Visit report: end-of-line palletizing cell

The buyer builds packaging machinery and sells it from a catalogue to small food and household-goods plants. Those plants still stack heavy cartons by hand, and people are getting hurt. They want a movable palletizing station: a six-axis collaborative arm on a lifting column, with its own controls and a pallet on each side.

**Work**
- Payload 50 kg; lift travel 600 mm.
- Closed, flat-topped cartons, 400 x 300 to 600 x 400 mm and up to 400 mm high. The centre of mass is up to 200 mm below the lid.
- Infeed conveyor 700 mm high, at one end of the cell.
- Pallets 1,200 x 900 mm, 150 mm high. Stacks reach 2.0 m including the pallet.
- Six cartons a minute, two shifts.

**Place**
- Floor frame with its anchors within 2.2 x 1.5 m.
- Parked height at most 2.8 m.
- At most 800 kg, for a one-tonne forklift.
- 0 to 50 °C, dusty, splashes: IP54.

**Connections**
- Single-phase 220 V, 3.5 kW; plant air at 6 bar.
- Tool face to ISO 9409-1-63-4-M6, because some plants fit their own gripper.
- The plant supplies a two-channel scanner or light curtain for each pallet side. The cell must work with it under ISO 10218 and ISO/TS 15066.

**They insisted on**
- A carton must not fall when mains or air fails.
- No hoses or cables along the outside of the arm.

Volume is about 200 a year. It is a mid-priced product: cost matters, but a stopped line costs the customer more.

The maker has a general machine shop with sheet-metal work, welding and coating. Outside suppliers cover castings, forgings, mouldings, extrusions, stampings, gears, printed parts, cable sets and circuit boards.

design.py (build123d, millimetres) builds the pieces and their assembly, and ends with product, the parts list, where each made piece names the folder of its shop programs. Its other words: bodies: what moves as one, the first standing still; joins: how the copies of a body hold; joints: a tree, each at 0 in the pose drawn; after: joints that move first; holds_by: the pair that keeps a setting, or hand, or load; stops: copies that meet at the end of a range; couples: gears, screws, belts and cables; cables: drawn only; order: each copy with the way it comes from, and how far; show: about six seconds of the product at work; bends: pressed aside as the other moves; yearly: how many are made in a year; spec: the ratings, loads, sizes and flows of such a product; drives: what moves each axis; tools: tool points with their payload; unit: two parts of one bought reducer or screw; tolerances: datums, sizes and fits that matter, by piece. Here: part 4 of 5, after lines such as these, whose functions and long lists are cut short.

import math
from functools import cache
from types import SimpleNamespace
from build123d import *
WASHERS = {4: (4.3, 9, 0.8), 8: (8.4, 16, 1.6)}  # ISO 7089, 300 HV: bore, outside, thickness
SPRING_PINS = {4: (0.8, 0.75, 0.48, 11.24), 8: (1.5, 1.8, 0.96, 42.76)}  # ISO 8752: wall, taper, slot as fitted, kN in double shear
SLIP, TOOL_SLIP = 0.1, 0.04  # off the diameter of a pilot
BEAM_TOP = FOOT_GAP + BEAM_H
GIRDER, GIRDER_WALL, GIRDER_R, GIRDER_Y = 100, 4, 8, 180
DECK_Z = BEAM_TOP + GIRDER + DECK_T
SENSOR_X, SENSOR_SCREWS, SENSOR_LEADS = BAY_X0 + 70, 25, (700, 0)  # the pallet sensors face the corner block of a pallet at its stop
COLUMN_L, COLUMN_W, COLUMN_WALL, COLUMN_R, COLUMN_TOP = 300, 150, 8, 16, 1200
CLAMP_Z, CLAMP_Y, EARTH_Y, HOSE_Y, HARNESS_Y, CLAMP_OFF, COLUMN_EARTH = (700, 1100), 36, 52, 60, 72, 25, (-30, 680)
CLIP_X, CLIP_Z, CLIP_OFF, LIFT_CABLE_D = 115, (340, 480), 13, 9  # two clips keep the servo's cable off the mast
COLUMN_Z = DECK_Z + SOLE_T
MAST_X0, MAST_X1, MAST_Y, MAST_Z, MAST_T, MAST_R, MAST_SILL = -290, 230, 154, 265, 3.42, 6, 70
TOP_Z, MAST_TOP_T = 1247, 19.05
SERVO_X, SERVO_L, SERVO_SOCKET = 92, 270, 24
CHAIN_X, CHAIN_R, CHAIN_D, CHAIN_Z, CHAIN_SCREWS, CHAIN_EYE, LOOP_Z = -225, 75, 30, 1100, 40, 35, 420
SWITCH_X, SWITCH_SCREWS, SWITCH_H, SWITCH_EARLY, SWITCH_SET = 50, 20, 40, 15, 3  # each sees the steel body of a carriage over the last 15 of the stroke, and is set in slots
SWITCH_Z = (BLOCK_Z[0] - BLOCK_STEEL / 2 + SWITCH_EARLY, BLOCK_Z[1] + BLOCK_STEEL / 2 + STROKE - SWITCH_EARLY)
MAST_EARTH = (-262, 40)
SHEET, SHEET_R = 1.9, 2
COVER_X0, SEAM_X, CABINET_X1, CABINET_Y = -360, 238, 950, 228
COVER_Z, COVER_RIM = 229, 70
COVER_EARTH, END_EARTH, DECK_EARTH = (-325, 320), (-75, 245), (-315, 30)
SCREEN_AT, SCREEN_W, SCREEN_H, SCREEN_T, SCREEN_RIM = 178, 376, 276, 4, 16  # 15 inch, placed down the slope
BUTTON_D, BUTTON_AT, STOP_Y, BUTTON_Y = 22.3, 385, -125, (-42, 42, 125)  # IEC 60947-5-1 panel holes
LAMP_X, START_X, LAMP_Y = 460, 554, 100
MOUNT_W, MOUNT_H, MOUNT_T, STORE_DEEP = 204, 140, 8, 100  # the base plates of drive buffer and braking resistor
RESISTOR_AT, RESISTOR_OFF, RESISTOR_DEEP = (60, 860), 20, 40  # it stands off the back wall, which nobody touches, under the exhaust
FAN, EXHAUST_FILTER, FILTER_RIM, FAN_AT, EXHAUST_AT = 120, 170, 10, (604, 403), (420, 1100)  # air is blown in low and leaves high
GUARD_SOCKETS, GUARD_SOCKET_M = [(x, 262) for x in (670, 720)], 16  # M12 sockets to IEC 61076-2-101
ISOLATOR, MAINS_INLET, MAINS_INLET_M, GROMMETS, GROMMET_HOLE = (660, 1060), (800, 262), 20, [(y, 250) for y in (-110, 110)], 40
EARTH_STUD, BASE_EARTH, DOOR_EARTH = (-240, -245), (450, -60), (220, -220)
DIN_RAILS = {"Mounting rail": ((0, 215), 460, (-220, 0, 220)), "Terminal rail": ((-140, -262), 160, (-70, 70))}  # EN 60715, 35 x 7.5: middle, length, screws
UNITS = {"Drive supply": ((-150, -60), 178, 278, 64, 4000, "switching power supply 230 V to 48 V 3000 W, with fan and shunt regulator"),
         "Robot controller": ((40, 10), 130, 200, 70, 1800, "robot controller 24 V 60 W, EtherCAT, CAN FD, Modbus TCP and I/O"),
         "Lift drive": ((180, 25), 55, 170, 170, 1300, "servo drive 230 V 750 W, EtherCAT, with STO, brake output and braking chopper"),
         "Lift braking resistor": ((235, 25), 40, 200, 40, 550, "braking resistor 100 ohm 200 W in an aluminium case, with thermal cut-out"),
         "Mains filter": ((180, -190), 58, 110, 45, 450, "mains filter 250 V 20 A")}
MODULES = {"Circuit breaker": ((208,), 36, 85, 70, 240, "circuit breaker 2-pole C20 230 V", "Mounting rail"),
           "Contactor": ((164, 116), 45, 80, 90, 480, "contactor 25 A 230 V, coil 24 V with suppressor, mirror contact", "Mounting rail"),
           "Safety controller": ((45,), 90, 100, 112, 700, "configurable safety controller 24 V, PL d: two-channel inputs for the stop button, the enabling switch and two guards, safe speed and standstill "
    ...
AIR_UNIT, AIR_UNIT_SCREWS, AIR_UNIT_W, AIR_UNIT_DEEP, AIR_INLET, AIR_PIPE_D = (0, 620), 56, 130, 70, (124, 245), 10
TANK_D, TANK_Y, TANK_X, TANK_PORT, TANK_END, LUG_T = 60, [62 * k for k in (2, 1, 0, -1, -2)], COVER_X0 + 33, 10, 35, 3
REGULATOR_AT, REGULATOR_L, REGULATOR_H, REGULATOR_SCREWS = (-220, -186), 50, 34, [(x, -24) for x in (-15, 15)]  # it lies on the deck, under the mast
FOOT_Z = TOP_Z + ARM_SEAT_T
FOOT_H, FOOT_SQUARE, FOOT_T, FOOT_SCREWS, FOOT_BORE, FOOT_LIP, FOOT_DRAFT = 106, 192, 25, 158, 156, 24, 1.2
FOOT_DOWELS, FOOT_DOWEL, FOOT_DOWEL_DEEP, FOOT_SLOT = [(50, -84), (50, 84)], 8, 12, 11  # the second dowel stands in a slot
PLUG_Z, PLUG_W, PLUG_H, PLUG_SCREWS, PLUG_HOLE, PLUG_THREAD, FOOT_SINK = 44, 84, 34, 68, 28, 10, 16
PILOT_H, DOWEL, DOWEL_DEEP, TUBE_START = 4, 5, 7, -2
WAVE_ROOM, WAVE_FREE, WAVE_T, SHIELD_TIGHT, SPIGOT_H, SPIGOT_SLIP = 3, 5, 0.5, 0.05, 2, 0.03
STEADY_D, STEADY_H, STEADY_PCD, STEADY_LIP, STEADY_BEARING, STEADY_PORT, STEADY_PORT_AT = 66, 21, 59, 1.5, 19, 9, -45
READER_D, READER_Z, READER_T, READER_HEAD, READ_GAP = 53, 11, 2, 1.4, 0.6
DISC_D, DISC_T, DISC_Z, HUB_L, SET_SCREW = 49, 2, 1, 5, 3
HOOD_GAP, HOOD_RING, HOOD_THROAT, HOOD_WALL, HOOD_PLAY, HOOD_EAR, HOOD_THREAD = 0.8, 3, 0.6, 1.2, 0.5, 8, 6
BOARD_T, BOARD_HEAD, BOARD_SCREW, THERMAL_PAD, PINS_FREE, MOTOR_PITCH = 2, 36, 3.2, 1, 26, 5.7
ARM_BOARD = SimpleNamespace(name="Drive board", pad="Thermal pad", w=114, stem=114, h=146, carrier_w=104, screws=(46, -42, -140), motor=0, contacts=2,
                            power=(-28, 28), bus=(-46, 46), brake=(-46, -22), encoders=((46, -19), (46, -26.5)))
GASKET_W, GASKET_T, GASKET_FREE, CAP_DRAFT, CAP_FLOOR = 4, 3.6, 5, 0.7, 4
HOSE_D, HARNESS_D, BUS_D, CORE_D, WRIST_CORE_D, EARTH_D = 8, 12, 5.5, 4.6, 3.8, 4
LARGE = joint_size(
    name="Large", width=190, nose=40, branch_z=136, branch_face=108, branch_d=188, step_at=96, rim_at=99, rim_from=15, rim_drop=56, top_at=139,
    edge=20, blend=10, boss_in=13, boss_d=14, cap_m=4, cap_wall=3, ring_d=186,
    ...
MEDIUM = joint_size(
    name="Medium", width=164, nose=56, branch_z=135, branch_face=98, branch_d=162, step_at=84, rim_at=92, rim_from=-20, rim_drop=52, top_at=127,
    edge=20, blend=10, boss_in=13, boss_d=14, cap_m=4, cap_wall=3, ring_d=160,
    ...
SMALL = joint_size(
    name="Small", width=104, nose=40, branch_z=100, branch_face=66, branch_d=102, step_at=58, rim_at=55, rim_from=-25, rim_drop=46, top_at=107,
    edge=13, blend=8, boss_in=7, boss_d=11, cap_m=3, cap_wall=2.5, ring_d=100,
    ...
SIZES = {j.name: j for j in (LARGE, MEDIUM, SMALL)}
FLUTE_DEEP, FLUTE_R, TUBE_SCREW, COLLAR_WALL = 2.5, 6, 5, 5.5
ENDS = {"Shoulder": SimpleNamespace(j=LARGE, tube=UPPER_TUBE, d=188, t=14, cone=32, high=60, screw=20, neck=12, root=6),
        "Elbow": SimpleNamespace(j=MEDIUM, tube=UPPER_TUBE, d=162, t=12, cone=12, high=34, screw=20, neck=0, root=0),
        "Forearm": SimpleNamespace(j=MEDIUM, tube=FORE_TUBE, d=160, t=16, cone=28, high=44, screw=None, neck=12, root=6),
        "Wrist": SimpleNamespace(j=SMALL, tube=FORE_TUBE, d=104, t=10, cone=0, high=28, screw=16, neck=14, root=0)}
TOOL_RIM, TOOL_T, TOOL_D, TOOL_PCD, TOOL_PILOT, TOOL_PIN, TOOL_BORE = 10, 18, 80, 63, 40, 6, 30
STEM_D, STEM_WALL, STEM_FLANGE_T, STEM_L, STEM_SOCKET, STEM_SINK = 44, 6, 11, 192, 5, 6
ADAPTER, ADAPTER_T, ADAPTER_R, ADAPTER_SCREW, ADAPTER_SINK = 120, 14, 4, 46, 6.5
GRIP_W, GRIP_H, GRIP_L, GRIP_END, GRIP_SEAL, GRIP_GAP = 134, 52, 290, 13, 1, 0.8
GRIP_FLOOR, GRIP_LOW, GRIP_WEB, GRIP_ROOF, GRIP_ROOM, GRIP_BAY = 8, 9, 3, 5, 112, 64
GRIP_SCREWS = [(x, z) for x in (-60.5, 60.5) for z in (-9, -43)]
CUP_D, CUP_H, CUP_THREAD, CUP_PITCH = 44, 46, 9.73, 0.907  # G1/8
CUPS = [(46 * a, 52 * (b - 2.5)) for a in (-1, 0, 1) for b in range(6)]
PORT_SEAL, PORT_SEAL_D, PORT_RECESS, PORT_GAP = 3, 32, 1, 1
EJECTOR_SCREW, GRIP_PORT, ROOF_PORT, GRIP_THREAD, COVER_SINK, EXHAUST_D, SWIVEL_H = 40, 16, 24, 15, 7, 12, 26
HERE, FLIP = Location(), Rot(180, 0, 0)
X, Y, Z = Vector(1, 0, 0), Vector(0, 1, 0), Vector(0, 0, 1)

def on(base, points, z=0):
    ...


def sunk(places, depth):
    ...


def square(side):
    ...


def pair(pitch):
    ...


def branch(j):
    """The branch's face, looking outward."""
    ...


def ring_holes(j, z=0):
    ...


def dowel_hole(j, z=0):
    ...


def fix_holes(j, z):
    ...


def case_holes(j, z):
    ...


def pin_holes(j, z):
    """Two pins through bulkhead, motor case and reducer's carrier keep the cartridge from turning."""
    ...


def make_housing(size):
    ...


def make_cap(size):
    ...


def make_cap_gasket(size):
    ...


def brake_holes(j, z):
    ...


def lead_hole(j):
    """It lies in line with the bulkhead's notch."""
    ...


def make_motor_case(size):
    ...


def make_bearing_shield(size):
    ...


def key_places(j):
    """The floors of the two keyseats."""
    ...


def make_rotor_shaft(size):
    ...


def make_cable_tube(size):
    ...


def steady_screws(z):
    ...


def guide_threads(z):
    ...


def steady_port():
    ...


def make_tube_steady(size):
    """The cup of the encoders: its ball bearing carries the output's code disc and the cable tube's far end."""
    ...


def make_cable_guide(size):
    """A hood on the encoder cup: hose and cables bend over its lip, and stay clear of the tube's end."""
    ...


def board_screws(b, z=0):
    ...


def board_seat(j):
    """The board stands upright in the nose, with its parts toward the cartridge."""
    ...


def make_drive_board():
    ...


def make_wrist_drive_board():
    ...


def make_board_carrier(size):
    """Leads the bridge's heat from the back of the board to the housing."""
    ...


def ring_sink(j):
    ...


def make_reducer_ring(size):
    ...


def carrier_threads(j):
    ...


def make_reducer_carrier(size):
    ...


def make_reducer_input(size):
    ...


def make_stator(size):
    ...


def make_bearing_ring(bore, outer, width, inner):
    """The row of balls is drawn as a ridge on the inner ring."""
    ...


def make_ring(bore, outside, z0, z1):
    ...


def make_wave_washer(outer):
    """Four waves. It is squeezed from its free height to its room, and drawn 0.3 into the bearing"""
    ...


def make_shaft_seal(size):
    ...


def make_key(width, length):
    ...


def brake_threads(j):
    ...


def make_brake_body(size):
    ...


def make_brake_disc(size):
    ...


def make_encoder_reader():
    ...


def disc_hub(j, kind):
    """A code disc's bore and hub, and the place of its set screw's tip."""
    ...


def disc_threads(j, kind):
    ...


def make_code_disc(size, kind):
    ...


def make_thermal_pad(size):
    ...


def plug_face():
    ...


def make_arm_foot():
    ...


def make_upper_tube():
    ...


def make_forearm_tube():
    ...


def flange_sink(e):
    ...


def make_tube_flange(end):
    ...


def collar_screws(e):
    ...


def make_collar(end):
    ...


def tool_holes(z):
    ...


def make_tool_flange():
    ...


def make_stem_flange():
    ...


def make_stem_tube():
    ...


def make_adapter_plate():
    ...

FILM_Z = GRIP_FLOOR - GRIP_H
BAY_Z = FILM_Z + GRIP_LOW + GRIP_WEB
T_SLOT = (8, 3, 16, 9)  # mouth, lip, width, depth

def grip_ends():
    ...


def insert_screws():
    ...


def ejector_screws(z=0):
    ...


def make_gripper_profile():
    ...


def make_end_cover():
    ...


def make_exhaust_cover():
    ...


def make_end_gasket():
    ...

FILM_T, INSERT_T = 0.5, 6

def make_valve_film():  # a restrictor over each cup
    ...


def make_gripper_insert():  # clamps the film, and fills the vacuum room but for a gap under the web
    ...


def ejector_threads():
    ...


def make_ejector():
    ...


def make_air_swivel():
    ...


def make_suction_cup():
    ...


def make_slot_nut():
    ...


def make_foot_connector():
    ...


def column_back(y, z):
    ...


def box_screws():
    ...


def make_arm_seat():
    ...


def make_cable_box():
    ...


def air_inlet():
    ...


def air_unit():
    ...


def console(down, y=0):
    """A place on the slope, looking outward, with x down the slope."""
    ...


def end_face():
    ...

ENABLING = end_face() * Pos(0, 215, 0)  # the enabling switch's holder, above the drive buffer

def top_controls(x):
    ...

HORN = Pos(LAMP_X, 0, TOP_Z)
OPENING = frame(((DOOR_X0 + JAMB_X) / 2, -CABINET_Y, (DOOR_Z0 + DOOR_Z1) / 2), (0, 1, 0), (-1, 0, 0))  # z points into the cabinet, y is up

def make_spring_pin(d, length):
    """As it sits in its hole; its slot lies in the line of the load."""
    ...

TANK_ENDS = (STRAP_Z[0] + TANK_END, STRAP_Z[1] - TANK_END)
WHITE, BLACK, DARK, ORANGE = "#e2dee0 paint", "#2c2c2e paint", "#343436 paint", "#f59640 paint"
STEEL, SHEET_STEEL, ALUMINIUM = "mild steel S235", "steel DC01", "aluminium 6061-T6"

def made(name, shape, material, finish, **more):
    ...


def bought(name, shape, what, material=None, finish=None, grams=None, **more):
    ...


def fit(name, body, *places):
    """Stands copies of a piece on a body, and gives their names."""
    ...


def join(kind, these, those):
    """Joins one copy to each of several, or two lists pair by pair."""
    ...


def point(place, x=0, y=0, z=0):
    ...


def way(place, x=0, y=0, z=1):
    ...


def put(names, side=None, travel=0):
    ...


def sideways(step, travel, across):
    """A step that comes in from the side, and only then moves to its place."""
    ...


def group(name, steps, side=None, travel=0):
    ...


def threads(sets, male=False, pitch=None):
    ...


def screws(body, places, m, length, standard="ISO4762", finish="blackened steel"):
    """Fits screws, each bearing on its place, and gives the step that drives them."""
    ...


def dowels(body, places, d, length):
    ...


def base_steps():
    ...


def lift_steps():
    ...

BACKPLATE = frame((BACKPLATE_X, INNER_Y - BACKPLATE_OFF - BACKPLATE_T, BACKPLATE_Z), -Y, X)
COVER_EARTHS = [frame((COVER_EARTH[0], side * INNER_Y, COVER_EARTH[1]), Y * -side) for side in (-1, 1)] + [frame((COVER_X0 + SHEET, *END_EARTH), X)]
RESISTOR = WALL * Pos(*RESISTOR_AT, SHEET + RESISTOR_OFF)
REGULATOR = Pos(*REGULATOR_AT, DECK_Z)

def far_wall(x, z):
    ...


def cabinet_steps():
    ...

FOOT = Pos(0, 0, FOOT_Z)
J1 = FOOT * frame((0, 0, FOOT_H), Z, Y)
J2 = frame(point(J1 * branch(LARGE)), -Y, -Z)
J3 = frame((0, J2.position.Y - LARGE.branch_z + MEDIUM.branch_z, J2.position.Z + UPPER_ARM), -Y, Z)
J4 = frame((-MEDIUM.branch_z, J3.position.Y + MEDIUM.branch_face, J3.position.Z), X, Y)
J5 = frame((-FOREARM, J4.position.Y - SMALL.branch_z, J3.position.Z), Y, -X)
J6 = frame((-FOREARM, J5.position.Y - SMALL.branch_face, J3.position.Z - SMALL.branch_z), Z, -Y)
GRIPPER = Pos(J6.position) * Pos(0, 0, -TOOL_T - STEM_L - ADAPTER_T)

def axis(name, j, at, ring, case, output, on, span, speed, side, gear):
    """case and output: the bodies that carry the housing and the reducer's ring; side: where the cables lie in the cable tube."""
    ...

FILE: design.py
AXES = [axis("base", LARGE, J1, FOOT * Pos(0, 0, FOOT_H), "turret", "mast", "mast", [-170, 170], 100, 1, "Base"),
        axis("shoulder", LARGE, J2, J1 * branch(LARGE), "upper arm", "turret", "turret", [-100, 100], 80, -1, "Large"),
        axis("elbow", MEDIUM, J3, J4 * branch(MEDIUM), "upper arm", "elbow link", "upper arm", [-240, 60], 100, 1, "Medium"),
        axis("forearm roll", MEDIUM, J4, J4, "elbow link", "forearm", "elbow link", [-180, 180], 100, 1, "Medium"),
        axis("wrist pitch", SMALL, J5, J6 * branch(SMALL), "forearm", "wrist", "forearm", [-180, 180], 150, 1, "Small"),
        axis("tool turn", SMALL, J6, J6, "wrist", "tool", "wrist", [-180, 180], 180, -1, "Small")]
# What is bought for each size; grams of the reducer's three parts, and of stator, rotor, brake and rotor bearing
LARGE.motor, MEDIUM.motor, SMALL.motor = "11.2 N m, 48 V 57 A, 2800 rpm", "6.8 N m, 48 V 36 A, 2800 rpm", "1.8 N m, 48 V 17 A, 5000 rpm"
LARGE.leads, MEDIUM.leads, SMALL.leads = "four leads of 2 mm2 a phase", "four leads of 1.5 mm2 a phase", "one lead of 2.5 mm2 a phase"
LARGE.preload, MEDIUM.preload, SMALL.preload = 80, 60, 50  # N on the rotor bearings
LARGE.brake, MEDIUM.brake, SMALL.brake = "13 N m, 24 V 20 W", "8 N m, 24 V 16 W", "2.5 N m, 24 V 9 W"
LARGE.gear_grams, MEDIUM.gear_grams, SMALL.gear_grams = (5150, 6550, 600), (3450, 4050, 400), (1440, 710, 250)
LARGE.grams, MEDIUM.grams, SMALL.grams = (2550, 880, 1300, 40), (1430, 570, 880, 28), (440, 130, 330, 25)


def name_reducer(a):
    j, (output, carrier, shaft), steel = a.j, a.j.gear_grams, ("alloy steel 42CrMo4", "bright steel")
    what = (f"cycloidal reducer with wide discs, hollow unit {j.ring_d} x {j.reducer_l}, {a.ratio} to 1, {a.rated} N m at 5 rpm, peak {a.peak} N m, "
            f"angular contact output bearings for a tilting moment of {a.tilt} N m, two pin holes in the carrier")
    bought(f"{a.reducer} reducer output", lambda: make_reducer_ring(j.name), what, steel[0], WHITE, output)
    bought(f"{a.reducer} reducer carrier", lambda: make_reducer_carrier(j.name), what, *steel, carrier, threads=threads(carrier_threads(j)))
    bought(f"{a.reducer} reducer input", lambda: make_reducer_input(j.name), what, *steel, shaft)


def name_bearing(name, series, sizes, grams, suffix="2RS"):
    bore, outer, width = sizes
    ball = f"ball bearing {series}{bore // 5:02d}-{suffix}, {bore} x {outer} x {width}"
    for ring, share in (("inner", 0.4), ("outer", 0.6)):
        bought(f"{name} {ring} ring", lambda inner=ring == "inner": make_bearing_ring(*sizes, inner), ball, "bearing steel 100Cr6", "ground steel", round(share * grams))


def name_joint_pieces(j):
    size, (stator, rotor, brake, bearing) = j.name, j.grams
    outer = j.bearing[1]
    motor, stop = f"frameless torque motor {j.stator_d} x {j.stack}, bore {j.rotor_bore}, {j.motor}, {j.leads}", f"spring-applied brake {j.brake}, hollow, {j.brake_d} x {j.brake_t}"
    made(f"{size} housing", lambda: make_housing(size), "aluminium A356", WHITE)
    made(f"{size} cap", lambda: make_cap(size), "PC-ABS", "#343436 plastic")
    made(f"{size} motor case", lambda: make_motor_case(size), ALUMINIUM, "aluminium")
    made(f"{size} bearing shield", lambda: make_bearing_shield(size), ALUMINIUM, "aluminium")
    made(f"{size} rotor shaft", lambda: make_rotor_shaft(size), "alloy steel 42CrMo4", "steel")
    made(f"{size} cable tube", lambda: make_cable_tube(size), ALUMINIUM, "aluminium")
    made(f"{size} tube steady", lambda: make_tube_steady(size), ALUMINIUM, "aluminium")
    made(f"{size} cable guide", lambda: make_cable_guide(size), "PA12", "white plastic")
    made(f"{size} board carrier", lambda: make_board_carrier(size), "aluminium 5052-H32", "aluminium")
    bought(f"{size} cap gasket", lambda: make_cap_gasket(size), f"self-adhesive EPDM foam strip {GASKET_W} x {GASKET_FREE}", "foam", "black foam", 2)
    bought(f"{size} shaft seal", lambda: make_shaft_seal(size), f"rotary shaft seal {j.body_d} x {j.body_d + 2 * j.seal[0]} x {j.seal[1]}", "rubber NBR", "black rubber", j.body_d // 6)
    bought(f"{size} stator", lambda: make_stator(size), motor, "electrical steel M270-35A", "copper", stator)
    bought(f"{size} rotor", lambda: make_ring(j.rotor_bore, j.gap_d - 1.2, j.stack_z - 2, j.stack_z + j.stack + 2), motor, STEEL, "nickel", rotor)
    name_bearing(f"{size} bearing", 68, j.bearing, bearing, "2RS C3")  # the rear one is tight in both rings
    name_bearing(f"{size} encoder bearing", 67, j.steady, j.steady[0] / 3)
    bought(f"{size} wave washer", lambda: make_wave_washer(outer), f"bearing preload wave washer {outer}, free height {WAVE_FREE}, {j.preload} N at a height of {WAVE_ROOM}", "spring steel",
           "blackened steel", 1, flexible=True)
    bought(f"{size} brake body", lambda: make_brake_body(size), stop, STEEL, "zinc steel", round(0.88 * brake), threads=threads(brake_threads(j)))
    bought(f"{size} brake disc", lambda: make_brake_disc(size), stop, STEEL, "blackened steel", round(0.12 * brake))
    for kind in ("motor", "output"):
        bought(f"{size} {kind} encoder disc", lambda kind=kind: make_code_disc(size, kind), f"code disc of an absolute ring encoder on a hub, bore {disc_hub(j, kind)[0]:.0f}", ALUMINIUM,
               "black anodised", 16, threads=threads(disc_threads(j, kind)))
    bought(j.board.pad, lambda: make_thermal_pad(size), f"adhesive thermal pad {THERMAL_PAD} thick on glass cloth, insulating, 3 W/m K, cut to the carrier", "silicone", "grey rubber",
           j.board.carrier_w // 4)
    bought(f"Key {j.key[0]}x{j.key[1]}", lambda: make_key(*j.key[:2]), f"parallel key DIN 6885 A {j.key[0]} x {j.key[0]} x {j.key[1]}", "steel C45", "steel", j.key[0] - 2)


def grommet_in(body, hole, d):
    name = "Lead grommet" if d < 10 else "Large lead grommet"
    return fit(bought(name, lambda: make_ring(d - 1.8, d, -4.5, 0), f"plain grommet for a hole of {d}, 4.5 long", "PA6", "white plastic"), body, hole)


def encoders(a, spin, tube):
    """The motor's disc, the cable tube, the cup with reader and output disc, which comes off as one when the brake is changed, and the cable guide."""
    j, at, back = a.j, a.at * Pos(0, 0, a.j.brake_end), way(a.at)
    seat = at * Pos(0, 0, STEADY_BEARING)
    cup, reader = fit(f"{j.name} tube steady", a.case, at), fit("Encoder reader", a.case, at)
    inner, outer = fit(f"{j.name} encoder bearing inner ring", a.output, seat), fit(f"{j.name} encoder bearing outer ring", a.case, seat)
    first, second = fit(f"{j.name} motor encoder disc", spin, at), fit(f"{j.name} output encoder disc", a.output, at)
    grommet = grommet_in(a.case, at * steady_port(), STEADY_PORT)
    join("glue", reader + grommet, cup)
    join("press", outer + inner, cup + second)
    # The set screws are tightened to 0.15 N m, which the tube's wall bears
    locks = [screws(body, [at * disc_hub(j, kind)[2] * Pos(0, 0, SET_SCREW)], SET_SCREW, SET_SCREW, "ISO4026") for body, kind in ((spin, "motor"), (a.output, "output"))]
    head = [put(cup), put(grommet, way(at * steady_port()), 10), put(inner + outer, -back, 30), put(second, -back, 35), put(reader, -back, 20)]
    return [put(first, back, 12), locks[0], put(tube, back, j.tube_end + 10), *group(a.name + " encoder", head, back, 40),
            screws(a.case, [at * p for p in steady_screws(STEADY_H)], 3, 30), locks[1], put(fit(f"{j.name} cable guide", a.case, at), back, 20),
            screws(a.case, [at * p for p in guide_threads(STEADY_H + HOOD_RING)], 3, 8)]


def cartridge(a):
    """Builds a joint's drive on the bench, then screws its ring to the part that it turns."""
    j, at, spin, back = a.j, a.at, a.name + " rotor", way(a.at)

    def part(kind, body, *places):
        return fit(f"{j.name} {kind}", body, *(places or [at]))

    case, a.stator, shaft, a.rotor = part("motor case", a.case), part("stator", a.case), part("rotor shaft", spin), part("rotor", spin)
    seats = [at * Pos(0, 0, z) for z in (j.front_bearing, j.rear_bearing)]
    inner, outer = part("bearing inner ring", spin, *seats), part("bearing outer ring", a.case, *seats)
    washer, shield = part("wave washer", a.case, seats[0] * Pos(0, 0, -WAVE_ROOM)), part("bearing shield", a.case)
    keys = fit(f"Key {j.key[0]}x{j.key[1]}", spin, *[at * p for p in key_places(j)])
    a.gear = fit(f"{a.reducer} reducer input", spin, at) + fit(f"{a.reducer} reducer output", a.output, a.ring)
    a.carrier, brake = fit(f"{a.reducer} reducer carrier", a.case, at), part("brake body", a.case) + part("brake disc", spin)
    tube, hole = part("cable tube", a.output), at * lead_hole(j)
    grommet = grommet_in(a.case, hole, j.lead_hole)
    for these, those in ((grommet, case), (a.stator, case), (a.rotor, shaft), (tube, a.gear[1:])):
        join("glue", these, those)  # retaining compound, and silicone for the grommet
    for these, those in ((inner, shaft), (outer[1:], case), (shield, case), (keys, shaft)):
        join("press", these, those)
    rotor = [put(shaft), put(a.rotor, back, 150), put([inner[0], outer[0]], -back, 50), put([inner[1], outer[1]], back, 60)]
    steps = [put(case), put(a.stator, -back, 110), put(grommet, way(hole), 10), *group(a.name + " rotor", rotor, -back, 170), put(washer, -back, 50), put(shield, -back, 50), put(keys, way(at, 1, 0, 0), 10),
             put(a.gear + a.carrier, -back, 45), screws(a.case, [at * p for p in case_holes(j, j.seat)], j.case_m, j.case_screw), put(brake, back, 45),
             screws(a.case, [at * p for p in brake_holes(j, j.brake_end - j.brake_m - 0.5)], j.brake_m, j.brake_screw), *encoders(a, spin, tube)]
    return [*group(a.name + " cartridge", steps, back, 12), screws(a.output, [a.ring * p for p in ring_holes(j, j.ring_t - ring_sink(j))], j.ring_m, j.ring_screw)]


def housing(a):
    shell, seal = fit(f"{a.j.name} housing", a.case, a.at), fit(f"{a.j.name} shaft seal", a.case, a.at)
    join("press", seal, shell)
    a.shell = shell
    return [put(shell), put(seal, -way(a.at), 12)]


def fix(a):
    """Screws of class 12.9 on hardened washers hold the peak torque by friction, and the two pins hold it in shear."""
    j, back, (d, length), (bore, outside, thick) = a.j, way(a.at), a.j.pin, WASHERS[a.j.fix_m]
    washer = bought(f"Washer M{j.fix_m}", lambda: make_ring(bore, outside, 0, thick), f"ISO7089 M{j.fix_m}", finish="blackened steel")
    pin = bought(f"Spring pin {d}x{length}", lambda: make_spring_pin(d, length), f"slotted spring pin ISO 8752 {d} x {length}, heavy duty, {SPRING_PINS[d][-1]} kN", "spring steel",
                 "blackened steel", round(d * d * length / 285, 1))
    pins, seats = fit(pin, a.case, *[a.at * p for p in pin_holes(j, j.reducer_l - j.pin_deep + 1 + length)]), [a.at * p for p in fix_holes(j, j.spot)]
    for holder in (a.shell, a.carrier):
        join("press", pins, holder)
    return [put(pins, back, j.back - j.reducer_l + j.pin_deep), put(fit(washer, a.case, *seats), back, 10), screws(a.case, sunk(seats, -thick), j.fix_m, j.fix_screw)]


def close(a):
    j, back = a.j, way(a.at)
    gasket = fit(f"{j.name} cap gasket", a.case, a.at)
    join("glue", gasket, a.shell)
    seat, b = a.at * board_seat(j), j.board
    carrier, pad, board = fit(f"{j.name} board carrier", a.case, a.at), fit(b.pad, a.case, seat), fit(b.name, a.case, seat)
    join("glue", pad, carrier)
    steps = [put(carrier), put(pad, way(seat), 10), put(board, way(seat), 10), screws(a.case, [seat * p for p in board_screws(b, BOARD_T)], 3, 8 if b is ARM_BOARD else 6)]
    posts = [a.at * Pos(x, y, z + j.carrier_sheet) for x, y, z in j.posts]  # on heat paste
    return [*group(a.name + " board", steps, back, b.h + 30), screws(a.case, posts, j.cap_m, 12 if b is ARM_BOARD else 10),
            put(gasket, back, 80), put(fit(f"{j.name} cap", a.case, a.at), back, 100),
            {**screws(a.case, [a.at * Pos(x, y, z + CAP_FLOOR) for x, y, z in j.bosses], j.cap_m, 2 * j.cap_m + CAP_FLOOR), "travel": 100}]


def tube_end(name, body, at):
    """A tube's flange on its branch or ring, with the collar that hides the screws."""
    e = ENDS[name]
    end = SimpleNamespace(out=way(at), e=e, body=body, seat=at * Pos(0, 0, e.t))
    end.flange = fit(made(f"{name} flange", lambda: make_tube_flange(name), ALUMINIUM, DARK), body, at)
    end.collar = fit(made(f"{name} collar", lambda: make_collar(name), ALUMINIUM, DARK), body, end.seat)
    end.steps = [put(end.flange)]
    if e.screw:
        pin = dowels(body, [at * p for p in dowel_hole(e.j, -6)], DOWEL, 12)
        join("press", pin, end.flange)
        end.steps = [*group(name.lower() + " flange", [put(end.flange), put(pin, -end.out, 10)], end.out, 10),
                     screws(body, [at * p for p in ring_holes(e.j, e.t - flange_sink(e))], e.j.ring_m, e.screw)]
    return end


def tube_steps(name, make, first, last, a):
    """Bonds a tube on its first flange, and the housing of the next joint into its far end."""
    tube = fit(made(name, make, "aluminium 6063-T6", DARK), first.body, first.seat * Pos(0, 0, first.e.neck))
    join("glue", tube, first.flange + last.flange)  # structural epoxy
    pins = [screws(end.body, [end.seat * p], TUBE_SCREW, 20, "ISO10642") for end in (first, last) for p in collar_screws(end.e)]
    return [put(first.collar, first.out, 80), put(tube, first.out, 80), *pins[:4], put(last.collar, first.out, 50),
            *group(a.name + " housing", housing(a) + last.steps, first.out, 90), *pins[4:]]

def tool_steps(tool_flange):
    top, bottom = J6 * Pos(0, 0, -TOOL_T) * FLIP, J6 * Pos(0, 0, -TOOL_T - STEM_L)
    flanges = fit(made("Stem flange", make_stem_flange, ALUMINIUM, WHITE), "tool", top, bottom)
    tube = fit(made("Stem tube", make_stem_tube, ALUMINIUM, WHITE), "tool", bottom * Pos(0, 0, STEM_FLANGE_T - STEM_SOCKET))
    pins = dowels("tool", [p * Pos(TOOL_PCD / 2, 0, -6) for p in (top, bottom)], TOOL_PIN, 12)
    join("weld", tube, flanges)  # TIG
    stem = [put(flanges[1:]), put(tube, Z, 10), put(flanges[:1], Z, 10)]
    profile = fit(made("Gripper profile", make_gripper_profile, "aluminium 6063-T6", "aluminium"), "tool", GRIPPER)
    ejector = bought("Vacuum ejector", make_ejector, "multi-stage vacuum ejector for low pressure, takes 245 L/min at 3.1 bar, with silencer, non-return valve on the vacuum side, vacuum switch 24 V PNP, "
                     "and two valves 24 V 2 W: supply open without current, blow-off shut without current", "acetal (POM)", "black plastic", 420,
                     threads=threads(ejector_threads()) + threads([([Pos(0, 0, -GRIP_ROOF)], CUP_THREAD, 9)], pitch=CUP_PITCH))
    swivel = bought("Air swivel", make_air_swivel, "rotary push-in fitting with ball bearing, G1/8 for hose 8", "brass C360", "nickel", 20, threads=threads([([HERE], CUP_THREAD, 7)], True, CUP_PITCH))
    nut = bought("Slot nut", make_slot_nut, "slot nut 8, M6", STEEL, "zinc steel", 12, threads=threads([([Pos(0, 0, 2)], 6, 7)]))
    cup = bought("Suction cup", make_suction_cup, "bellows suction cup 44 mm, 2.5 folds, silicone, G1/8 male, 60 N at 0.6 bar of vacuum and 70 N at 0.7", "silicone", "#2a66b8 rubber", 24,
                 threads=threads([([Pos(0, 0, 7.5)], CUP_THREAD, 7.5)], True, CUP_PITCH))
    nuts = fit(nut, "tool", *on(GRIPPER, square(2 * ADAPTER_SCREW), -T_SLOT[1]))
    ring = bought("Port seal", lambda: make_ring(GRIP_PORT, PORT_SEAL_D, -PORT_SEAL, 0), "closed-cell EPDM foam ring 16 x 32 x 3", "foam", "black foam", 1)
    pump, seal = fit(ejector, "tool", GRIPPER), fit(ring, "tool", GRIPPER * Pos(0, 0, BAY_Z + PORT_GAP + PORT_RECESS))
    steps = [put(profile), put(fit(made("Valve film", make_valve_film, "PET", "clear"), "tool", GRIPPER * Pos(0, 0, FILM_Z)), Y, GRIP_L + 10),
             put(fit(made("Gripper insert", make_gripper_insert, "acetal (POM)", "white plastic"), "tool", GRIPPER * Pos(0, 0, FILM_Z + FILM_T)), Y, GRIP_L + 10),
             screws("tool", [GRIPPER * p for p in insert_screws()], 3, 16, "ISO10642"),
             *group("ejector", [put(pump), put(seal, -Z, 10)], Y, GRIP_L), screws("tool", [GRIPPER * p for p in ejector_screws()], 4, 12, "ISO10642"),
             put(fit(swivel, "tool", GRIPPER * Pos(0, 0, -GRIP_ROOF)), Z, 15), put(nuts[::2], -Y, GRIP_L / 2), put(nuts[1::2], Y, GRIP_L / 2)]
    made("End gasket", make_end_gasket, "rubber NBR", "black rubber")
    for name, make, end in zip(("End cover", "Exhaust cover"), (make_end_cover, make_exhaust_cover), grip_ends()):
        at = GRIPPER * end
        steps += [put(fit("End gasket", "tool", at), way(at), 10), put(fit(made(name, make, ALUMINIUM, "#62a6e4 paint"), "tool", at * Pos(0, 0, GRIP_GAP)), way(at), 10),
                  screws("tool", on(at, GRIP_SCREWS, GRIP_GAP + GRIP_END - COVER_SINK), 5, 20)]
    plate = bottom * Pos(0, 0, -ADAPTER_T)
    adapter = fit(made("Adapter plate", make_adapter_plate, ALUMINIUM, WHITE), "tool", plate)
    join("press", pins, tool_flange + adapter)
    steps += [put(fit(cup, "tool", *on(GRIPPER, CUPS, -GRIP_H)), -Z, 12), put(adapter, Z, 10),
              screws("tool", on(plate, square(2 * ADAPTER_SCREW), ADAPTER_T - ADAPTER_SINK), 6, 16), put(pins[1:], Z, 10)]
    heads = tool_holes(STEM_FLANGE_T - STEM_SINK)

    def from_the_side(flange):
        return [sideways(screws("tool", [flange * p for p in two], 6, 16), 24, way(flange, 0, side, 0) * 60) for two, side in ((heads[:2], 1), (heads[2:], -1))]

    return [put(pins[:1], -Z, 10), *group("stem", stem, -Z, 12), *from_the_side(top), *group("gripper", steps, -Z, 12), *from_the_side(bottom)]


def arm_steps():
    a1, a2, a3, a4, a5, a6 = AXES
    for j in SIZES.values():
        name_joint_pieces(j)
    for a in AXES:
        name_reducer(a)
    made("Drive board", make_drive_board, "FR4", "green")
    made("Wrist drive board", make_wrist_drive_board, "FR4", "green")
    bought("Encoder reader", make_encoder_reader, "dual reader of absolute ring encoders, a head on each face, 20 bit, BiSS Safety on RS-422, 5 V 0.2 A", "FR4", "green plastic", 14)
    pins = dowels("mast", on(HERE, FOOT_DOWELS, TOP_Z + 1 - FOOT_DOWEL_DEEP), FOOT_DOWEL, 28)
    join("press", pins, ["Mast top-1"])
    plug = bought("Foot connector", make_foot_connector, "heavy-duty keyed connector, 48 V 70 A, 8 signal pins and air, with hood", "aluminium A380", "grey paint", 260)
    order = [put(pins, Z, 15), put(fit(made("Arm seat", make_arm_seat, STEEL, WHITE), "mast", Pos(0, 0, TOP_Z)), Z, 25),
             put(fit(made("Arm foot", make_arm_foot, "ductile iron", WHITE), "mast", FOOT), Z, 25), screws("mast", on(FOOT, square(FOOT_SCREWS), FOOT_T - FOOT_SINK), 16, 35),
             put(fit(plug, "mast", FOOT * plug_face()), -X, 10), screws("mast", on(FOOT * plug_face(), pair(PLUG_SCREWS), 4), 4, 12),
             put(fit(made("Cable box", make_cable_box, SHEET_STEEL, BLACK), "mast", HERE), Z, 80), screws("mast", on(HERE, box_screws(), TOP_Z + SHEET), 6, 12)]
    for a in (a1, a2):
        order += [*cartridge(a), *group(a.name + " housing", housing(a), way(a.at), a.j.top), *fix(a)]
    shoulder, elbow = tube_end("Shoulder", "upper arm", J2 * branch(LARGE)), tube_end("Elbow", "upper arm", J3 * branch(MEDIUM))
    order += shoulder.steps + tube_steps("Upper tube", make_upper_tube, shoulder, elbow, a3)
    order += [*group("elbow link", housing(a4) + cartridge(a3), -way(J3), MEDIUM.top), *fix(a3)]
    root, wrist = tube_end("Forearm", "forearm", J4 * FLIP), tube_end("Wrist", "forearm", J5 * branch(SMALL))
    order += [*group("forearm root", root.steps + cartridge(a4), -way(J4), MEDIUM.top), *fix(a4), *tube_steps("Forearm tube", make_forearm_tube, root, wrist, a5)]
    order += [*group("wrist", housing(a6) + cartridge(a5), -way(J5), SMALL.top), *fix(a5)]
    flange = fit(made("Tool flange", make_tool_flange, ALUMINIUM, WHITE), "tool", J6)
    order += [*group("tool flange", [put(flange), *cartridge(a6)], -way(J6), SMALL.top), *fix(a6)]
    return order + [step for a in AXES for step in close(a)] + tool_steps(flange)


def held_to(face, *fits):
    """Datum A is the face, B the first of the fits; each fit is a point on its skin, with its band."""
    return {"general": "ISO 2768-mK", "datums": [list(face), list(fits[0][0])], "features": [{"at": list(at), "size": band} for at, band in fits]}


TOLERANCES = {"Arm foot": held_to((0, LARGE.pilot_d / 2 + 4, FOOT_H), ((LARGE.pilot_d / 2, 0, FOOT_H - 3), "H8"))}
for j in SIZES.values():
    TOLERANCES[f"{j.name} housing"] = held_to((0, j.case_d / 2 + 2, j.seat), ((j.body_d / 2, 0, j.seat - 3), "H8"), (point(branch(j), j.pilot_d / 2, 0, -3), "H8"))
    TOLERANCES[f"{j.name} motor case"] = held_to((0, j.case_d / 2 + 2, j.seat), (((j.body_d - SLIP) / 2, 0, j.seat - 3), "h7"), ((j.bearing[1] / 2, 0, j.rear_bearing + 3), "JS6"),
                                                 ((j.shield_d / 2, 0, j.front_bearing), "JS6"))
    TOLERANCES[f"{j.name} bearing shield"] = held_to((0, j.shield_d / 2 - 2, j.front_bearing + j.bearing[2]), (((j.shield_d + SHIELD_TIGHT) / 2, 0, j.front_bearing), "js6"),
                                                     ((j.bearing[1] / 2 + 0.01, 0, j.front_bearing + 3), "JS6"))
    # The lengths that make the wave washer's room
    floor, lip = j.front_bearing - WAVE_ROOM, j.rear_bearing + j.bearing[2]
    TOLERANCES[f"{j.name} motor case"]["features"] += [{"at": [0, j.bearing[1] / 2 - 1, lip], "place": 0.05}, {"at": [0, j.stator_d / 2 + 0.65, j.front_bearing + j.bearing[2]], "place": 0.05}]
    TOLERANCES[f"{j.name} bearing shield"]["features"] += [{"at": [0, j.bearing[1] / 2 - 1, floor], "place": 0.05}]
    TOLERANCES[f"{j.name} rotor shaft"] = held_to((0, j.bearing[0] / 2 + 0.7, j.front_bearing + j.bearing[2]), ((j.bearing[0] / 2 + 0.005, 0, j.front_bearing + 3), "js5"))
    TOLERANCES[f"{j.name} rotor shaft"]["features"] += [{"at": [0, j.bearing[0] / 2 + 0.7, j.rear_bearing], "place": 0.1}]
    TOLERANCES[f"{j.name} tube steady"] = held_to((0, STEADY_D / 2 - 1, 0), ((READER_D / 2, 0, 4), "H7"), ((j.steady[1] / 2 - 0.01, 0, STEADY_BEARING + 2), "JS6"))
for name, e in ENDS.items():
    fitted = (((e.j.pilot_d - SLIP) / 2, 0, -2), "h7") if e.screw else ((e.j.pilot_d / 2, 0, 2), "H8")
    TOLERANCES[f"{name} flange"] = held_to((0, e.j.pilot_d / 2 + 3, 0), fitted)
ORDER = base_steps() + lift_steps() + cabinet_steps() + arm_steps()

# Supply rails
#   220 V 16 A: inlet, main isolator, circuit breaker, mains filter; from there to the logic supply, and through both contactors in series
#     to the drive supply and the lift drive.
#   Earth: the inlet's earth pin to the stud on the backplate, which bonds rails and units; from it a wire each to cabinet and base, door, column and,
#     by the drag chain, the mast. The three covers each have a wire to the base.
#   48 V for the motors, 62 A at most and 13 A in the mean: drive supply with the drive buffer across it, arm breaker, terminal row, and 6 mm2 from drive board
#     to drive board; 4 mm2 between the wrist boards, which the arm breaker guards too. The braking resistor takes what returns.
#   48 V 10 A: logic supply and logic buffer; from there to the control supply and, with 3 A, by the fuse terminals to the bus cable of 8 x 0.34 mm2 from board
#     to board: logic, STO 1, STO 2, brake feed, two returns and CAN. A jumper on the last board ends the CAN with 120 ohm.
#   24 V 10 A: control supply to robot controller, touchscreen, safety controller, contactor coils, fan, lamps, horn, sensors, guards and the lift's brake.
#   Terminal row: 48 V, return and earth on the blocks of 10 mm2; the eight bus cores and the 24 V on the spring blocks.
#   On each drive board: 12 V for the gate drivers from STO 1; 5 V and 3.3 V from the logic line, and on the wrist boards 24 V for the tool.
# Each arm motor: the bridge of its own drive board, by one lead to each contact of its plug; the shoulder's takes 57 A at its rating and 90 A at its peak.
# Each arm brake: between the brake feed and that board's brake switch (24 V mean), by its two leads of AWG 24, in the wrist AWG 26.
# Both encoders of a joint: that board's two RS-422 ports, by their leads; the board passes their safety frames on to the safety controller by CAN.
# Lift motor, brake and encoder: the lift drive, by the lift cable; the lift's own braking resistor takes the 200 W of lowering.
# Limit and pallet sensors, buttons, lamps, horn and pressure switch: the robot controller's I/O. Fan: the terminal row.
#   The horn sounds when the air fails while a halted arm holds a carton. After a power cut it is silent once the logic buffer is spent;
#   that it sounds as soon as the mains fails is still to be arranged.
# The ejector's two valves and its vacuum switch: the tool port of the last board, by the tool cable.
# Stops are of category 1. The safety controller has the robot controller ramp down within 1 s and 0.4 m, which keeps the carton on the cups.
#   After 1.2 s its contacts drop both contactors, the drive buffer, the lift drive's STO, both STO lines of the arm and, two in series, the brake feed.
#   It stops so for the stop button, for either guard socket, in teaching for the enabling switch let go or pressed right through,
#   for a speed over the limit, for the cut-out of either braking resistor, and for the logic
#   buffer's mains-fail contact: the two buffers carry the ramp when the mains is cut. Logic, encoders and vacuum stay on.
#   Each guard socket takes both channels of the plant's scanner, light curtain or gate on one pallet side. With a socket open the cell does not run
#   by itself, and is taught at 250 mm/s at most, only while the enabling switch is held halfway.
#   The first button beside the stop button resets. The second, while it is held, feeds the brakes with no drive power, and the joint chosen
#   on the screen is let slip in short steps.
# Air, 6 bar: service unit, inlet with non-return valve, five reservoirs, regulator at 3.8 bar, hose 10 to the foot, hose 8 through every joint, swivel, ejector.
#   Only the blow-off valve releases the carton. If the supply fails, the reservoirs keep the ejector at its full 3.1 bar for over 4 s: 1 s to stop, and 3 s
#   for the arm to set the carton down. If the hose fails, the ejector's non-return valve shuts the vacuum in.
# The vacuum switch frees the lift of a carton at 0.7 bar, where the cups hold 1260 N. With a carton the tool keeps under 0.8 m/s and 0.8 m/s2 along the rows
#   or upward, and under half of each across them; a slanted move shares these limits. With 50 kg, 200 under the lips, the outer cups then keep a factor of 2.
#   The wrist's torques tell a carton that hangs off centre, and it is set back and gripped again. The robot controller refuses to tilt a held carton.
# Cables of several cores are drawn as one, and the wiring ducts and cable ties are left out


def via(body, place, xyz, heading=None):
    return [body, point(place, *xyz), *([list(way(place, *heading))] if heading else [])]


def cable(d, finish, *points):
    return {"d": d, "finish": finish, "through": list(points)}


def fixed(*points, body="frame"):
    return [via(body, HERE, p[:3], p[3:]) for p in points]


LINES = ("hose", "plus", "minus", "bus")
LANES = {"Large": (-55, 190, 160, 115), "Medium": (-10, 285, 160, 115), "Small": (-15, 280, 150, 108)}


def tube_lane(a, line, d):
    """The hose and the three electric lines lie side by side round the cable guide's throat, each where it bends across the bore."""
    angle, r = math.radians(LANES[a.j.name][LINES.index(line)]), (a.j.tube_d - 2 * a.j.tube_wall - HOOD_THROAT - d) / 2 - 0.2
    return Vector(r * math.cos(angle), a.side * r * math.sin(angle))


def branch_lane(a, line):
    """They go down the side of the cartridge that faces the branch."""
    y, r = tube_lane(a, "hose", HOSE_D).Y - a.side * {"hose": 0, "plus": 7.5, "minus": 12.5, "bus": 18.5}[line], a.j.case_d / 2 + 8
    return Vector(-math.sqrt(r ** 2 - y ** 2), y)


def run(a, *points):
    """Points on a joint's housing, each a place and a heading."""
    return [via(a.case, a.at, tuple(at), tuple(heading)) for at, heading in points]


def backward(points):
    return [[body, at, [-v for v in heading]] for body, at, heading in points[::-1]]


def loop(a, start, end, d, under=0):
    """Up from one place, over the cable guide under the cap, and down to another."""
    r, crown, across = 3.05 * d, a.j.top - a.j.cap_wall - d / 2 - 0.4 - under, (end - start).normalized()
    tops = [start + across * r, end - across * r] if (end - start).length > 2 * r + 3 else [(start + end) / 2]
    return run(a, (start + Z * (crown - r), Z), *[(top + Z * crown, across) for top in tops], (end + Z * (crown - r), -Z))


def up_the_tube(a, lane):
    return [via(a.output, a.at, (lane.X, lane.Y, z), (0, 0, 1)) for z in (0, a.j.case_end - 30)]


def out_by_the_branch(a, lane, whole):
    j, reach = a.j, a.j.branch_face + lane.X
    return run(a, (lane + Z * (j.branch_z + reach + (0 if whole else 6)), -Z), *[((-j.branch_face, lane.Y, j.branch_z), -X)] * whole)


def edge_socket(a, line, side):
    """Where a lead enters its plug on the board's top edge; side: toward +y or -y."""
    b, k = a.j.board, side < 0
    u, high = {"plus": (b.power[k] + 3, 4), "minus": (b.power[k] - 3, 4), "bus": (b.bus[k], 3.5)}[line]
    return Vector(a.j.board_x - high, -u)


def into_plug(a, at):
    return run(a, *[(at + Z * (a.j.board_z + z), -Z) for z in (6, -10)])


def face_socket(a, at, dv=0):
    return run(a, *[((a.j.board_x - high, -at[0], a.j.board_z + at[1] + dv), X) for high in (7, 1)])


FROM_OUTPUT = [True, True, False, False, False, False]  # where the supply enters a joint
TO_A_TUBE = [False, True, True, False, True, False]  # whether an arm tube follows its branch


def joint_hose(a, whole):
    """From the output face to the branch. It is tied nowhere, so that it twists over the links on both sides."""
    first, last = tube_lane(a, "hose", HOSE_D), branch_lane(a, "hose")
    wide = Vector(min(last.X, first.X - 6 * HOSE_D), last.Y)
    return [*up_the_tube(a, first), *loop(a, first, wide, HOSE_D), *out_by_the_branch(a, last, whole)]


def tube_side(a, line, d):
    """From the output face to the board."""
    lane, plug = tube_lane(a, line, d), edge_socket(a, line, a.side)
    return [*up_the_tube(a, lane), *loop(a, lane, plug, d), *into_plug(a, plug)]


def branch_side(a, line, d, whole):
    """From the board to the branch."""
    lane, plug = branch_lane(a, line), edge_socket(a, line, -a.side)
    return [*backward(into_plug(a, plug)), *loop(a, plug, lane, d), *out_by_the_branch(a, lane, whole)]


def heading(angle):
    return Vector(math.cos(math.radians(angle)), math.sin(math.radians(angle)))


def motor_lead(a, across, level, bend, riser, plug, under=0):
    """From its place in the motor case's grommet, up beside the brake, and down into its contact."""
    j, out = a.j, heading(a.j.lead_at)
    root = (lead_hole(j) * Pos(across, level)).position
    return cable(j.lead_d, "orange rubber", *run(a, (root - out * ((j.case_d - j.stator_d) / 2 + 3), out), (root - out, out), (root + out * (bend - 1) + Z * bend, Z)),
                 *loop(a, riser, plug, j.lead_d, under), *into_plug(a, plug))


def motor_leads(a):
    j, b, leads = a.j, a.j.board, []
    bend, pitch = 3.05 * j.lead_d, j.lead_d + 0.05
    for side in (-1, 0, 1):
        plug = Vector(j.board_x - 3.5, -b.motor - side * b.contacts * MOTOR_PITCH)
        if b.contacts == 1:
            leads += [motor_lead(a, -side * j.lead_d / 1.95, j.lead_d * (-0.29 if side else 0.58), bend, plug + heading(j.lead_swing) * 2 * bend, plug)]
            continue
        for k, (row, column) in enumerate([(row, column) for row in (0, 1) for column in (-1, 1)]):  # the row next to the board loops over the other
            contact, nest = plug + Vector(-row * MOTOR_PITCH, column * MOTOR_PITCH / 2), (1 - row) * (pitch + 0.3)
            riser = Vector(plug.X - MOTOR_PITCH - 2 * bend - nest, contact.Y)
            leads += [motor_lead(a, -side * pitch, (1.5 - k) * pitch, bend + k * (pitch + 0.3), riser, contact, 9 - nest)]
    return leads


def joint_leads(a):
    j, b, out, leads = a.j, a.j.board, heading(a.j.brake_at), motor_leads(a)
    for finish, side in (("red rubber", -1), ("black rubber", 1)):
        leads += [cable(j.brake_lead, finish, *run(a, (out * j.brake_d / 2 + Z * (j.brake_end - 9 + side), (out + X).normalized())), *face_socket(a, b.brake, side))]
    out = heading(STEADY_PORT_AT)
    for at, side in zip(b.encoders, (1, -1)):
        level = Z * (j.brake_end + READER_Z + READER_T / 2 + 1.5 * side)
        leads += [cable(2.5, "grey rubber", *run(a, *[(out * r + level, out) for r in (READER_D / 2, max(STEADY_D / 2, j.brake_d / 2 - 8))]), *face_socket(a, at))]
    return leads


def tool_cable(a, d=4):
    lane, riser = tube_lane(a, "bus", d), Vector(a.j.board_x - 7 - 3.05 * d, -a.j.board.tool[0])
    foot = a.j.board_z + a.j.board.tool[1] + 3.05 * d
    return cable(d, "grey rubber", *backward(face_socket(a, a.j.board.tool)), *run(a, (riser + Z * foot, Z)), *loop(a, riser, lane, d, 6), *backward(up_the_tube(a, lane)),
                 *[via("tool", GRIPPER, (9.5, 0, z), (0, 0, -1)) for z in (50, -GRIP_ROOF)])


def up_the_column(y, d):
    """Up the column's back, over its top, down the drag chain's loop and up through the mast's top."""
    crest, r, low, x = COLUMN_TOP + 13, 40, LOOP_Z, CHAIN_X + d  # the loop rises half as far as the mast, but is drawn on it
    return [*fixed((COLUMN_L / 2 + CLAMP_OFF, y, 310, 0, 0, 1), (COLUMN_L / 2 + CLAMP_OFF, y, crest - r, 0, 0, 1), (COLUMN_L / 2 + CLAMP_OFF - r, y, crest, -1, 0, 0), (-50, y, crest, -1, 0, 0),
                   (x + r, CHAIN_R, crest, -1, 0, 0), (x, CHAIN_R, crest - r, 0, 0, -1), (x, CHAIN_R, CHAIN_Z - 20, 0, 0, -1)),
            *fixed((x, CHAIN_R, low, 0, 0, -1), (x, 0, low - CHAIN_R, 0, -1, 0), (x, -CHAIN_R, low, 0, 0, 1), (x, -CHAIN_R, TOP_Z, 0, 0, 1), body="mast")]


def in_the_foot(x, y, z=0):
    return fixed((x, y, FOOT_Z + PLUG_Z + z, 1, 0, 0), body="mast")


def terminal(name, end=1, du=0, k=0, heading=1):
    """A terminal on the front of a unit or module on the backplate; heading 1 leaves it."""
    if name in UNITS:
        (u, v), w, h, deep = UNITS[name][:4]
        return via("frame", BACKPLATE, (u + du, v + end * (h / 2 - 14), deep), (0, 0, heading))
    places, w, h, deep, *rest, rail = MODULES[name]
    u, v = DIN_RAILS[rail][0]
    return via("frame", BACKPLATE, (u + places[k] + du, v + end * (h / 2 + 22.5) / 2, 0.7 * deep), (0, 0, heading))


def in_front(end, depth=200):
    x, y, z = end[1]
    return ["frame", [x, BACKPLATE.position.Y - depth, z]]


def link(d, finish, a, b, depth=200):
    """Two terminals on the backplate, joined in front of it."""
    (ax, ay, az), (bx, by, bz) = a[1], b[1]
    across, y = Vector(bx - ax, 0, bz - az).normalized(), BACKPLATE.position.Y - depth
    return cable(d, finish, a, ["frame", [(ax + bx) / 2, y, (az + bz) / 2], list(across)], [*b[:2], [0, 1, 0]])


def behind(place, deep):
    return via("frame", place, (0, 0, -deep), (0, 0, -1))


def to_panel(d, finish, start, end, *between):
    return cable(d, finish, *start, *between, in_front(end), [*end[:2], [0, 1, 0]])


EARTH, STAR = "green rubber", via("frame", BACKPLATE, (*EARTH_STUD, 20), (0, 0, 1))


def cabinet_cables():
    mains, dc, signal = "black rubber", "blue rubber", "grey rubber"
    isolator, inlet = far_wall(*ISOLATOR), far_wall(*MAINS_INLET)
    cables = [cable(7, mains, behind(inlet * Pos(3, 0, 0), 45), *fixed(*[(MAINS_INLET[0] + 70, 130, z, 0, 0, 1) for z in (340, 850)], (740, 90, 1000)),
                    via("frame", isolator, (0, 0, -45), (0, 0, 1))),
              to_panel(7, mains, [behind(isolator, 45)], terminal("Circuit breaker")),
              link(7, mains, terminal("Circuit breaker", -1), terminal("Mains filter", 1), 260),
              link(7, mains, terminal("Mains filter", -1, 10), terminal("Contactor", 1), 300),
              link(5, mains, terminal("Mains filter", -1, -10), terminal("Logic supply", -1), 240),
              link(6, mains, terminal("Contactor", -1), terminal("Contactor", -1, k=1), 95),
              link(7, mains, terminal("Contactor", 1, k=1), terminal("Drive supply", 1, 60), 230),
              link(6, mains, terminal("Contactor", 1, 12, 1), terminal("Lift drive", 1), 230),
              to_panel(4, EARTH, [behind(inlet * Pos(-5, 0, 0), 45)], STAR, *fixed((MAINS_INLET[0] - 20, 110, 280))),
              to_panel(4, EARTH, [via("frame", HERE, (*BASE_EARTH, DECK_Z + SHEET + 20), (0, 0, 1))], STAR),
              to_panel(4, EARTH, [via("door", OPENING, (*DOOR_EARTH, SHEET + 20), (0, 0, 1))], STAR, *fixed((400, -60, 440))),
              link(7, dc, terminal("Drive supply", 1), terminal("Arm breaker", -1), 170),
              link(7, dc, terminal("Arm breaker", 1), terminal("Terminal row", 1, -50), 270),
              link(5, signal, terminal("Robot controller", -1, -40), terminal("Terminal row", 1, 50), 180),
              link(5, dc, terminal("Logic supply", 1), terminal("Logic buffer", 1, 20), 110),
              link(5, dc, terminal("Logic buffer", 1, -10), terminal("Fuse terminal", 1), 110),
              link(5, dc, terminal("Logic buffer", -1, 20), terminal("Control supply", -1), 130),
              link(5, signal, terminal("Logic buffer", -1), terminal("Safety controller", -1, -40), 150),
              link(5, dc, terminal("Fuse terminal", -1, -4), terminal("Terminal row", 1, -15), 160),
              link(5, dc, terminal("Fuse terminal", -1, 4), terminal("Safety controller", -1, -32), 170),
              link(7, "yellow rubber", terminal("Safety controller", -1, -24), terminal("Terminal row", 1, 0), 215),
              link(5, signal, terminal("Lift braking resistor", 1, 10), terminal("Safety controller", -1, 40), 150),
              link(6, mains, terminal("Lift drive", 1, 20), terminal("Lift braking resistor", 1), 200),
              link(5, "yellow rubber", terminal("Safety controller", -1, 16), terminal("Lift drive", 1, 14), 220),
              link(5, signal, terminal("Safety controller", 1, -6), terminal("Robot controller", 1, 40), 150),
              link(5, dc, terminal("Control supply", 1, -10), terminal("Terminal row", 1, 20), 250),
              link(5, dc, terminal("Terminal row", 1, 35), terminal("Robot controller", -1, -30), 160),
              link(5, dc, terminal("Control supply", 1, 10), terminal("Safety controller", 1, -36), 120),
              *[link(5, dc, terminal("Safety controller", -1, 24 + 8 * k), terminal("Contactor", -1, 12, k), 130 - 20 * k) for k in (0, 1)],
              link(5, signal, terminal("Robot controller", 1, 50), terminal("Lift drive", 1, -14), 210),
              link(5, signal, terminal("Robot controller", -1, -50), terminal("Drive supply", -1, 60), 120),
              to_panel(5, "yellow rubber", [behind(console(BUTTON_AT, STOP_Y), 45)], terminal("Safety controller", 1, 6)),
              to_panel(5, "yellow rubber", [behind(ENABLING, 45)], terminal("Safety controller", 1, 36)),
              *[to_panel(6, "yellow rubber", [behind(far_wall(*at), 45)], terminal("Safety controller", -1, 8 * k - 8), *fixed((at[0], 60, 380, 0, 0, 1))) for k, at in enumerate(GUARD_SOCKETS)],
              to_panel(6, signal, [behind(console(SCREEN_AT), 45)], terminal("Robot controller", 1, 30)),
              to_panel(7, dc, [behind(end_face() * Pos(0, -30, 0), SHEET + STORE_DEEP)], terminal("Drive supply", -1, 30), *fixed((700, -70, 480))),
              to_panel(5, "yellow rubber", [behind(end_face() * Pos(0, 30, 0), SHEET + STORE_DEEP)], terminal("Safety controller", -1, 8), *fixed((740, -60, 680))),
              to_panel(6, mains, [via("frame", RESISTOR, (-75, -55, RESISTOR_DEEP), (0, 0, 1))], terminal("Drive supply", 1, -40)),
              to_panel(5, signal, [via("frame", RESISTOR, (-75, -35, RESISTOR_DEEP), (0, 0, 1))], terminal("Safety controller", -1, -16), *fixed((480, -60, 810))),
              to_panel(5, dc, [via("frame", far_wall(*FAN_AT), (FAN / 2 - 4, FAN / 2 - 4, -50), (0, 0, -1))], terminal("Terminal row", -1, 50))]
    controls = [console(BUTTON_AT, y) for y in BUTTON_Y] + top_controls(LAMP_X) + top_controls(START_X) + [HORN]
    ends = [terminal("Safety controller", 1, 16), terminal("Safety controller", 1, 26), *[terminal("Robot controller", 1, 6 * k - 16) for k in range(6)]]
    return cables + [to_panel(5, signal, [behind(place, 45)], end) for place, end in zip(controls, ends)]


def out_of_cabinet(end, grommet, dy, dz=0):
    y, z = GROMMETS[grommet]
    return [end, *fixed((SEAM_X + 130, y + dy - 60, z + 70), (SEAM_X + 30, y + dy, z + dz, -1, 0, 0), (MAST_X1 - 6, y + dy, z + dz, -1, 0, 0))]


def stud_end(place, body="frame"):
    return via(body, place, (0, 0, 20), (0, 0, -1))

def lift_cables():
    signal, plug, x, y = "grey rubber", COLUMN_Z + SERVO_L + SERVO_SOCKET, CLIP_X + CLIP_OFF, -COLUMN_W / 2 - LIFT_CABLE_D / 2 - 1.5
    cables = [cable(LIFT_CABLE_D, "orange rubber", *out_of_cabinet(terminal("Lift drive", -1), 0, 8, -3), *fixed((180, y - 12, 256, -1, 0, 0), *[(x, y, z, 0, 0, 1) for z in (310, 490)],
                    (180, -65, plug + 20, 0, 0.6, 0.8), (145, -10, plug + 65, -1, 0, 0), (SERVO_X, 0, plug + 10, 0, 0, -1), (SERVO_X, 0, plug, 0, 0, -1))),
              cable(EARTH_D, EARTH, *out_of_cabinet(STAR, 0, 2, 9), *fixed(*[(200, -60, z, 0, 0, 1) for z in (310, 640)]), stud_end(column_back(*COLUMN_EARTH))),
              cable(EARTH_D, EARTH, *out_of_cabinet(STAR, 1, -11, 3), *up_the_column(EARTH_Y, -12), *fixed((-250, -15, TOP_Z + 50, 0, 1, 0), body="mast"),
                    stud_end(Pos(*MAST_EARTH, TOP_Z), "mast"))]
    deck = via("frame", HERE, (*DECK_EARTH, DECK_Z + 20), (0, 0, 1))
    cables += [cable(EARTH_D, EARTH, deck, *fixed(*between), stud_end(place)) for place, between in
               zip(COVER_EARTHS, ([(-300, 0, 254, 0, -1, 0), (-300, -150, 254, 0, -1, 0)], [(-300, 60, 254, 0, 1, 0), (-300, 150, 254, 0, 1, 0)], [(-310, -10, 256, 0, -1, 0)]))]
    y = COLUMN_W / 2 + 9
    cables += [cable(5, signal, *out_of_cabinet(terminal("Robot controller", -1, 10 * k), 1, 9, 5 - 10 * k), *fixed(*[(165, y + 12, h, 0, 0, 1) for h in (300, z - 60)] * k,
                     (120, y, z, -1, 0, 0), (SWITCH_X + 16, y, z, -1, 0, 0))) for k, z in enumerate(SWITCH_Z)]
    x, y, z = SENSOR_LEADS[0], GIRDER_Y - GIRDER / 2 - 3, BEAM_TOP + 30
    cables += [cable(5, signal, terminal("Robot controller", -1, 45 + 5 * side), *fixed((x, 20 * side, 330), (x, 8 * side, DECK_Z + 12, 0, 0, -1), (x, 8 * side, DECK_Z - 30, 0, 0, -1),
                     (x - 200, side * y, z, -1, 0, 0), (SENSOR_X + 150, side * y, z, -1, 0, 0), (SENSOR_X + 50, side * (y - 8), BEAM_TOP - 8), (SENSOR_X, side * (GIRDER_Y - 10), BEAM_TOP - 6, 0, side, 0)))
               for side in (-1, 1)]
    y, z = 190, (DECK_Z + COVER_Z) / 2  # the pressure switch's lead leaves under the far cover
    cables += [cable(5, signal, *out_of_cabinet(terminal("Robot controller", -1, 30), 1, 0, -11), *fixed((150, 150, z, -1, 0, 0), (-250, 150, z, -1, 0, 0), (COVER_X0 + 20, y, z, -1, 0, 0),
                     (COVER_X0 - 5, y, z, -1, 0, 0), (COVER_X0 - 25, y - 40, 300, 0, 0, 1)), via("frame", air_unit(), (-45, -68, 20), (0, 1, 0)))]
    chain = cable(CHAIN_D, "black plastic", *fixed((CHAIN_X, CHAIN_R, CHAIN_Z - 25, 0, 0, -1)), *fixed((CHAIN_X, CHAIN_R, LOOP_Z, 0, 0, -1), (CHAIN_X, 0, LOOP_Z - CHAIN_R, 0, -1, 0),
                  (CHAIN_X, -CHAIN_R, LOOP_Z, 0, 0, 1), (CHAIN_X, -CHAIN_R, TOP_Z - MAST_TOP_T - 45, 0, 0, 1), body="mast"))
    return [*cables, chain]


def air_pipes():
    """From the service unit in by the inlet, through the five reservoirs in a row and the regulator, and up to the foot's connector."""
    x, blue, out = TANK_X + TANK_PORT, "blue rubber", COVER_X0 - AIR_UNIT_DEEP / 2 - LUG_T
    pipes = [cable(AIR_PIPE_D, blue, via("frame", air_unit(), (-AIR_UNIT_W / 2, -40, AIR_UNIT_DEEP / 2 + LUG_T), (-1, 0, 0)), *fixed((out, 145, 530, 0, 0, -1), (out - 30, AIR_INLET[0], 290, 0, 0, -1)),
                   via("frame", air_inlet(), (0, 0, 30), (0, 0, -1))),
             cable(AIR_PIPE_D, blue, behind(air_inlet(), 12), *fixed(*[(x, TANK_Y[0], z, 0, 0, 1) for z in (AIR_INLET[1] + 31, TANK_ENDS[0])]))]
    for first, second, end in zip(TANK_Y, TANK_Y[1:], (1, -1, 1, -1)):
        z = TANK_ENDS[end > 0]
        pipes += [cable(AIR_PIPE_D, blue, *fixed((x, first, z, 0, 0, end), (x, (first + second) / 2, z + end * (first - second) / 2, 0, -1, 0), (x, second, z, 0, 0, -end)))]
    y, top, floor, port = REGULATOR_AT[1], TANK_ENDS[1], DECK_Z + AIR_PIPE_D / 2 + 1, REGULATOR_H / 2
    return pipes + [cable(AIR_PIPE_D, blue, *fixed((x, TANK_Y[-1], top, 0, 0, 1), (x, (TANK_Y[-1] + y) / 2, top + (TANK_Y[-1] - y) / 2, 0, -1, 0), (x, y, top, 0, 0, -1),
                          (x, y, DECK_Z + port + 40, 0, 0, -1), (x + 40, y, DECK_Z + port, 1, 0, 0)), via("frame", REGULATOR, (-REGULATOR_L / 2, 0, port), (1, 0, 0))),
                    cable(AIR_PIPE_D, blue, via("frame", REGULATOR, (REGULATOR_L / 2, 0, port), (1, 0, 0)),
                          *fixed((-70, -140, floor, 1, 0, 0), (165, -140, floor, 1, 0, 0), (205, -100, floor, 0, 1, 0), (205, -10, floor, 0, 1, 0)),
                          *up_the_column(HOSE_Y, -4.5), *in_the_foot(-FOOT_SQUARE / 2 - 52, -6), *in_the_foot(-FOOT_SQUARE / 2 - 20, -6))]
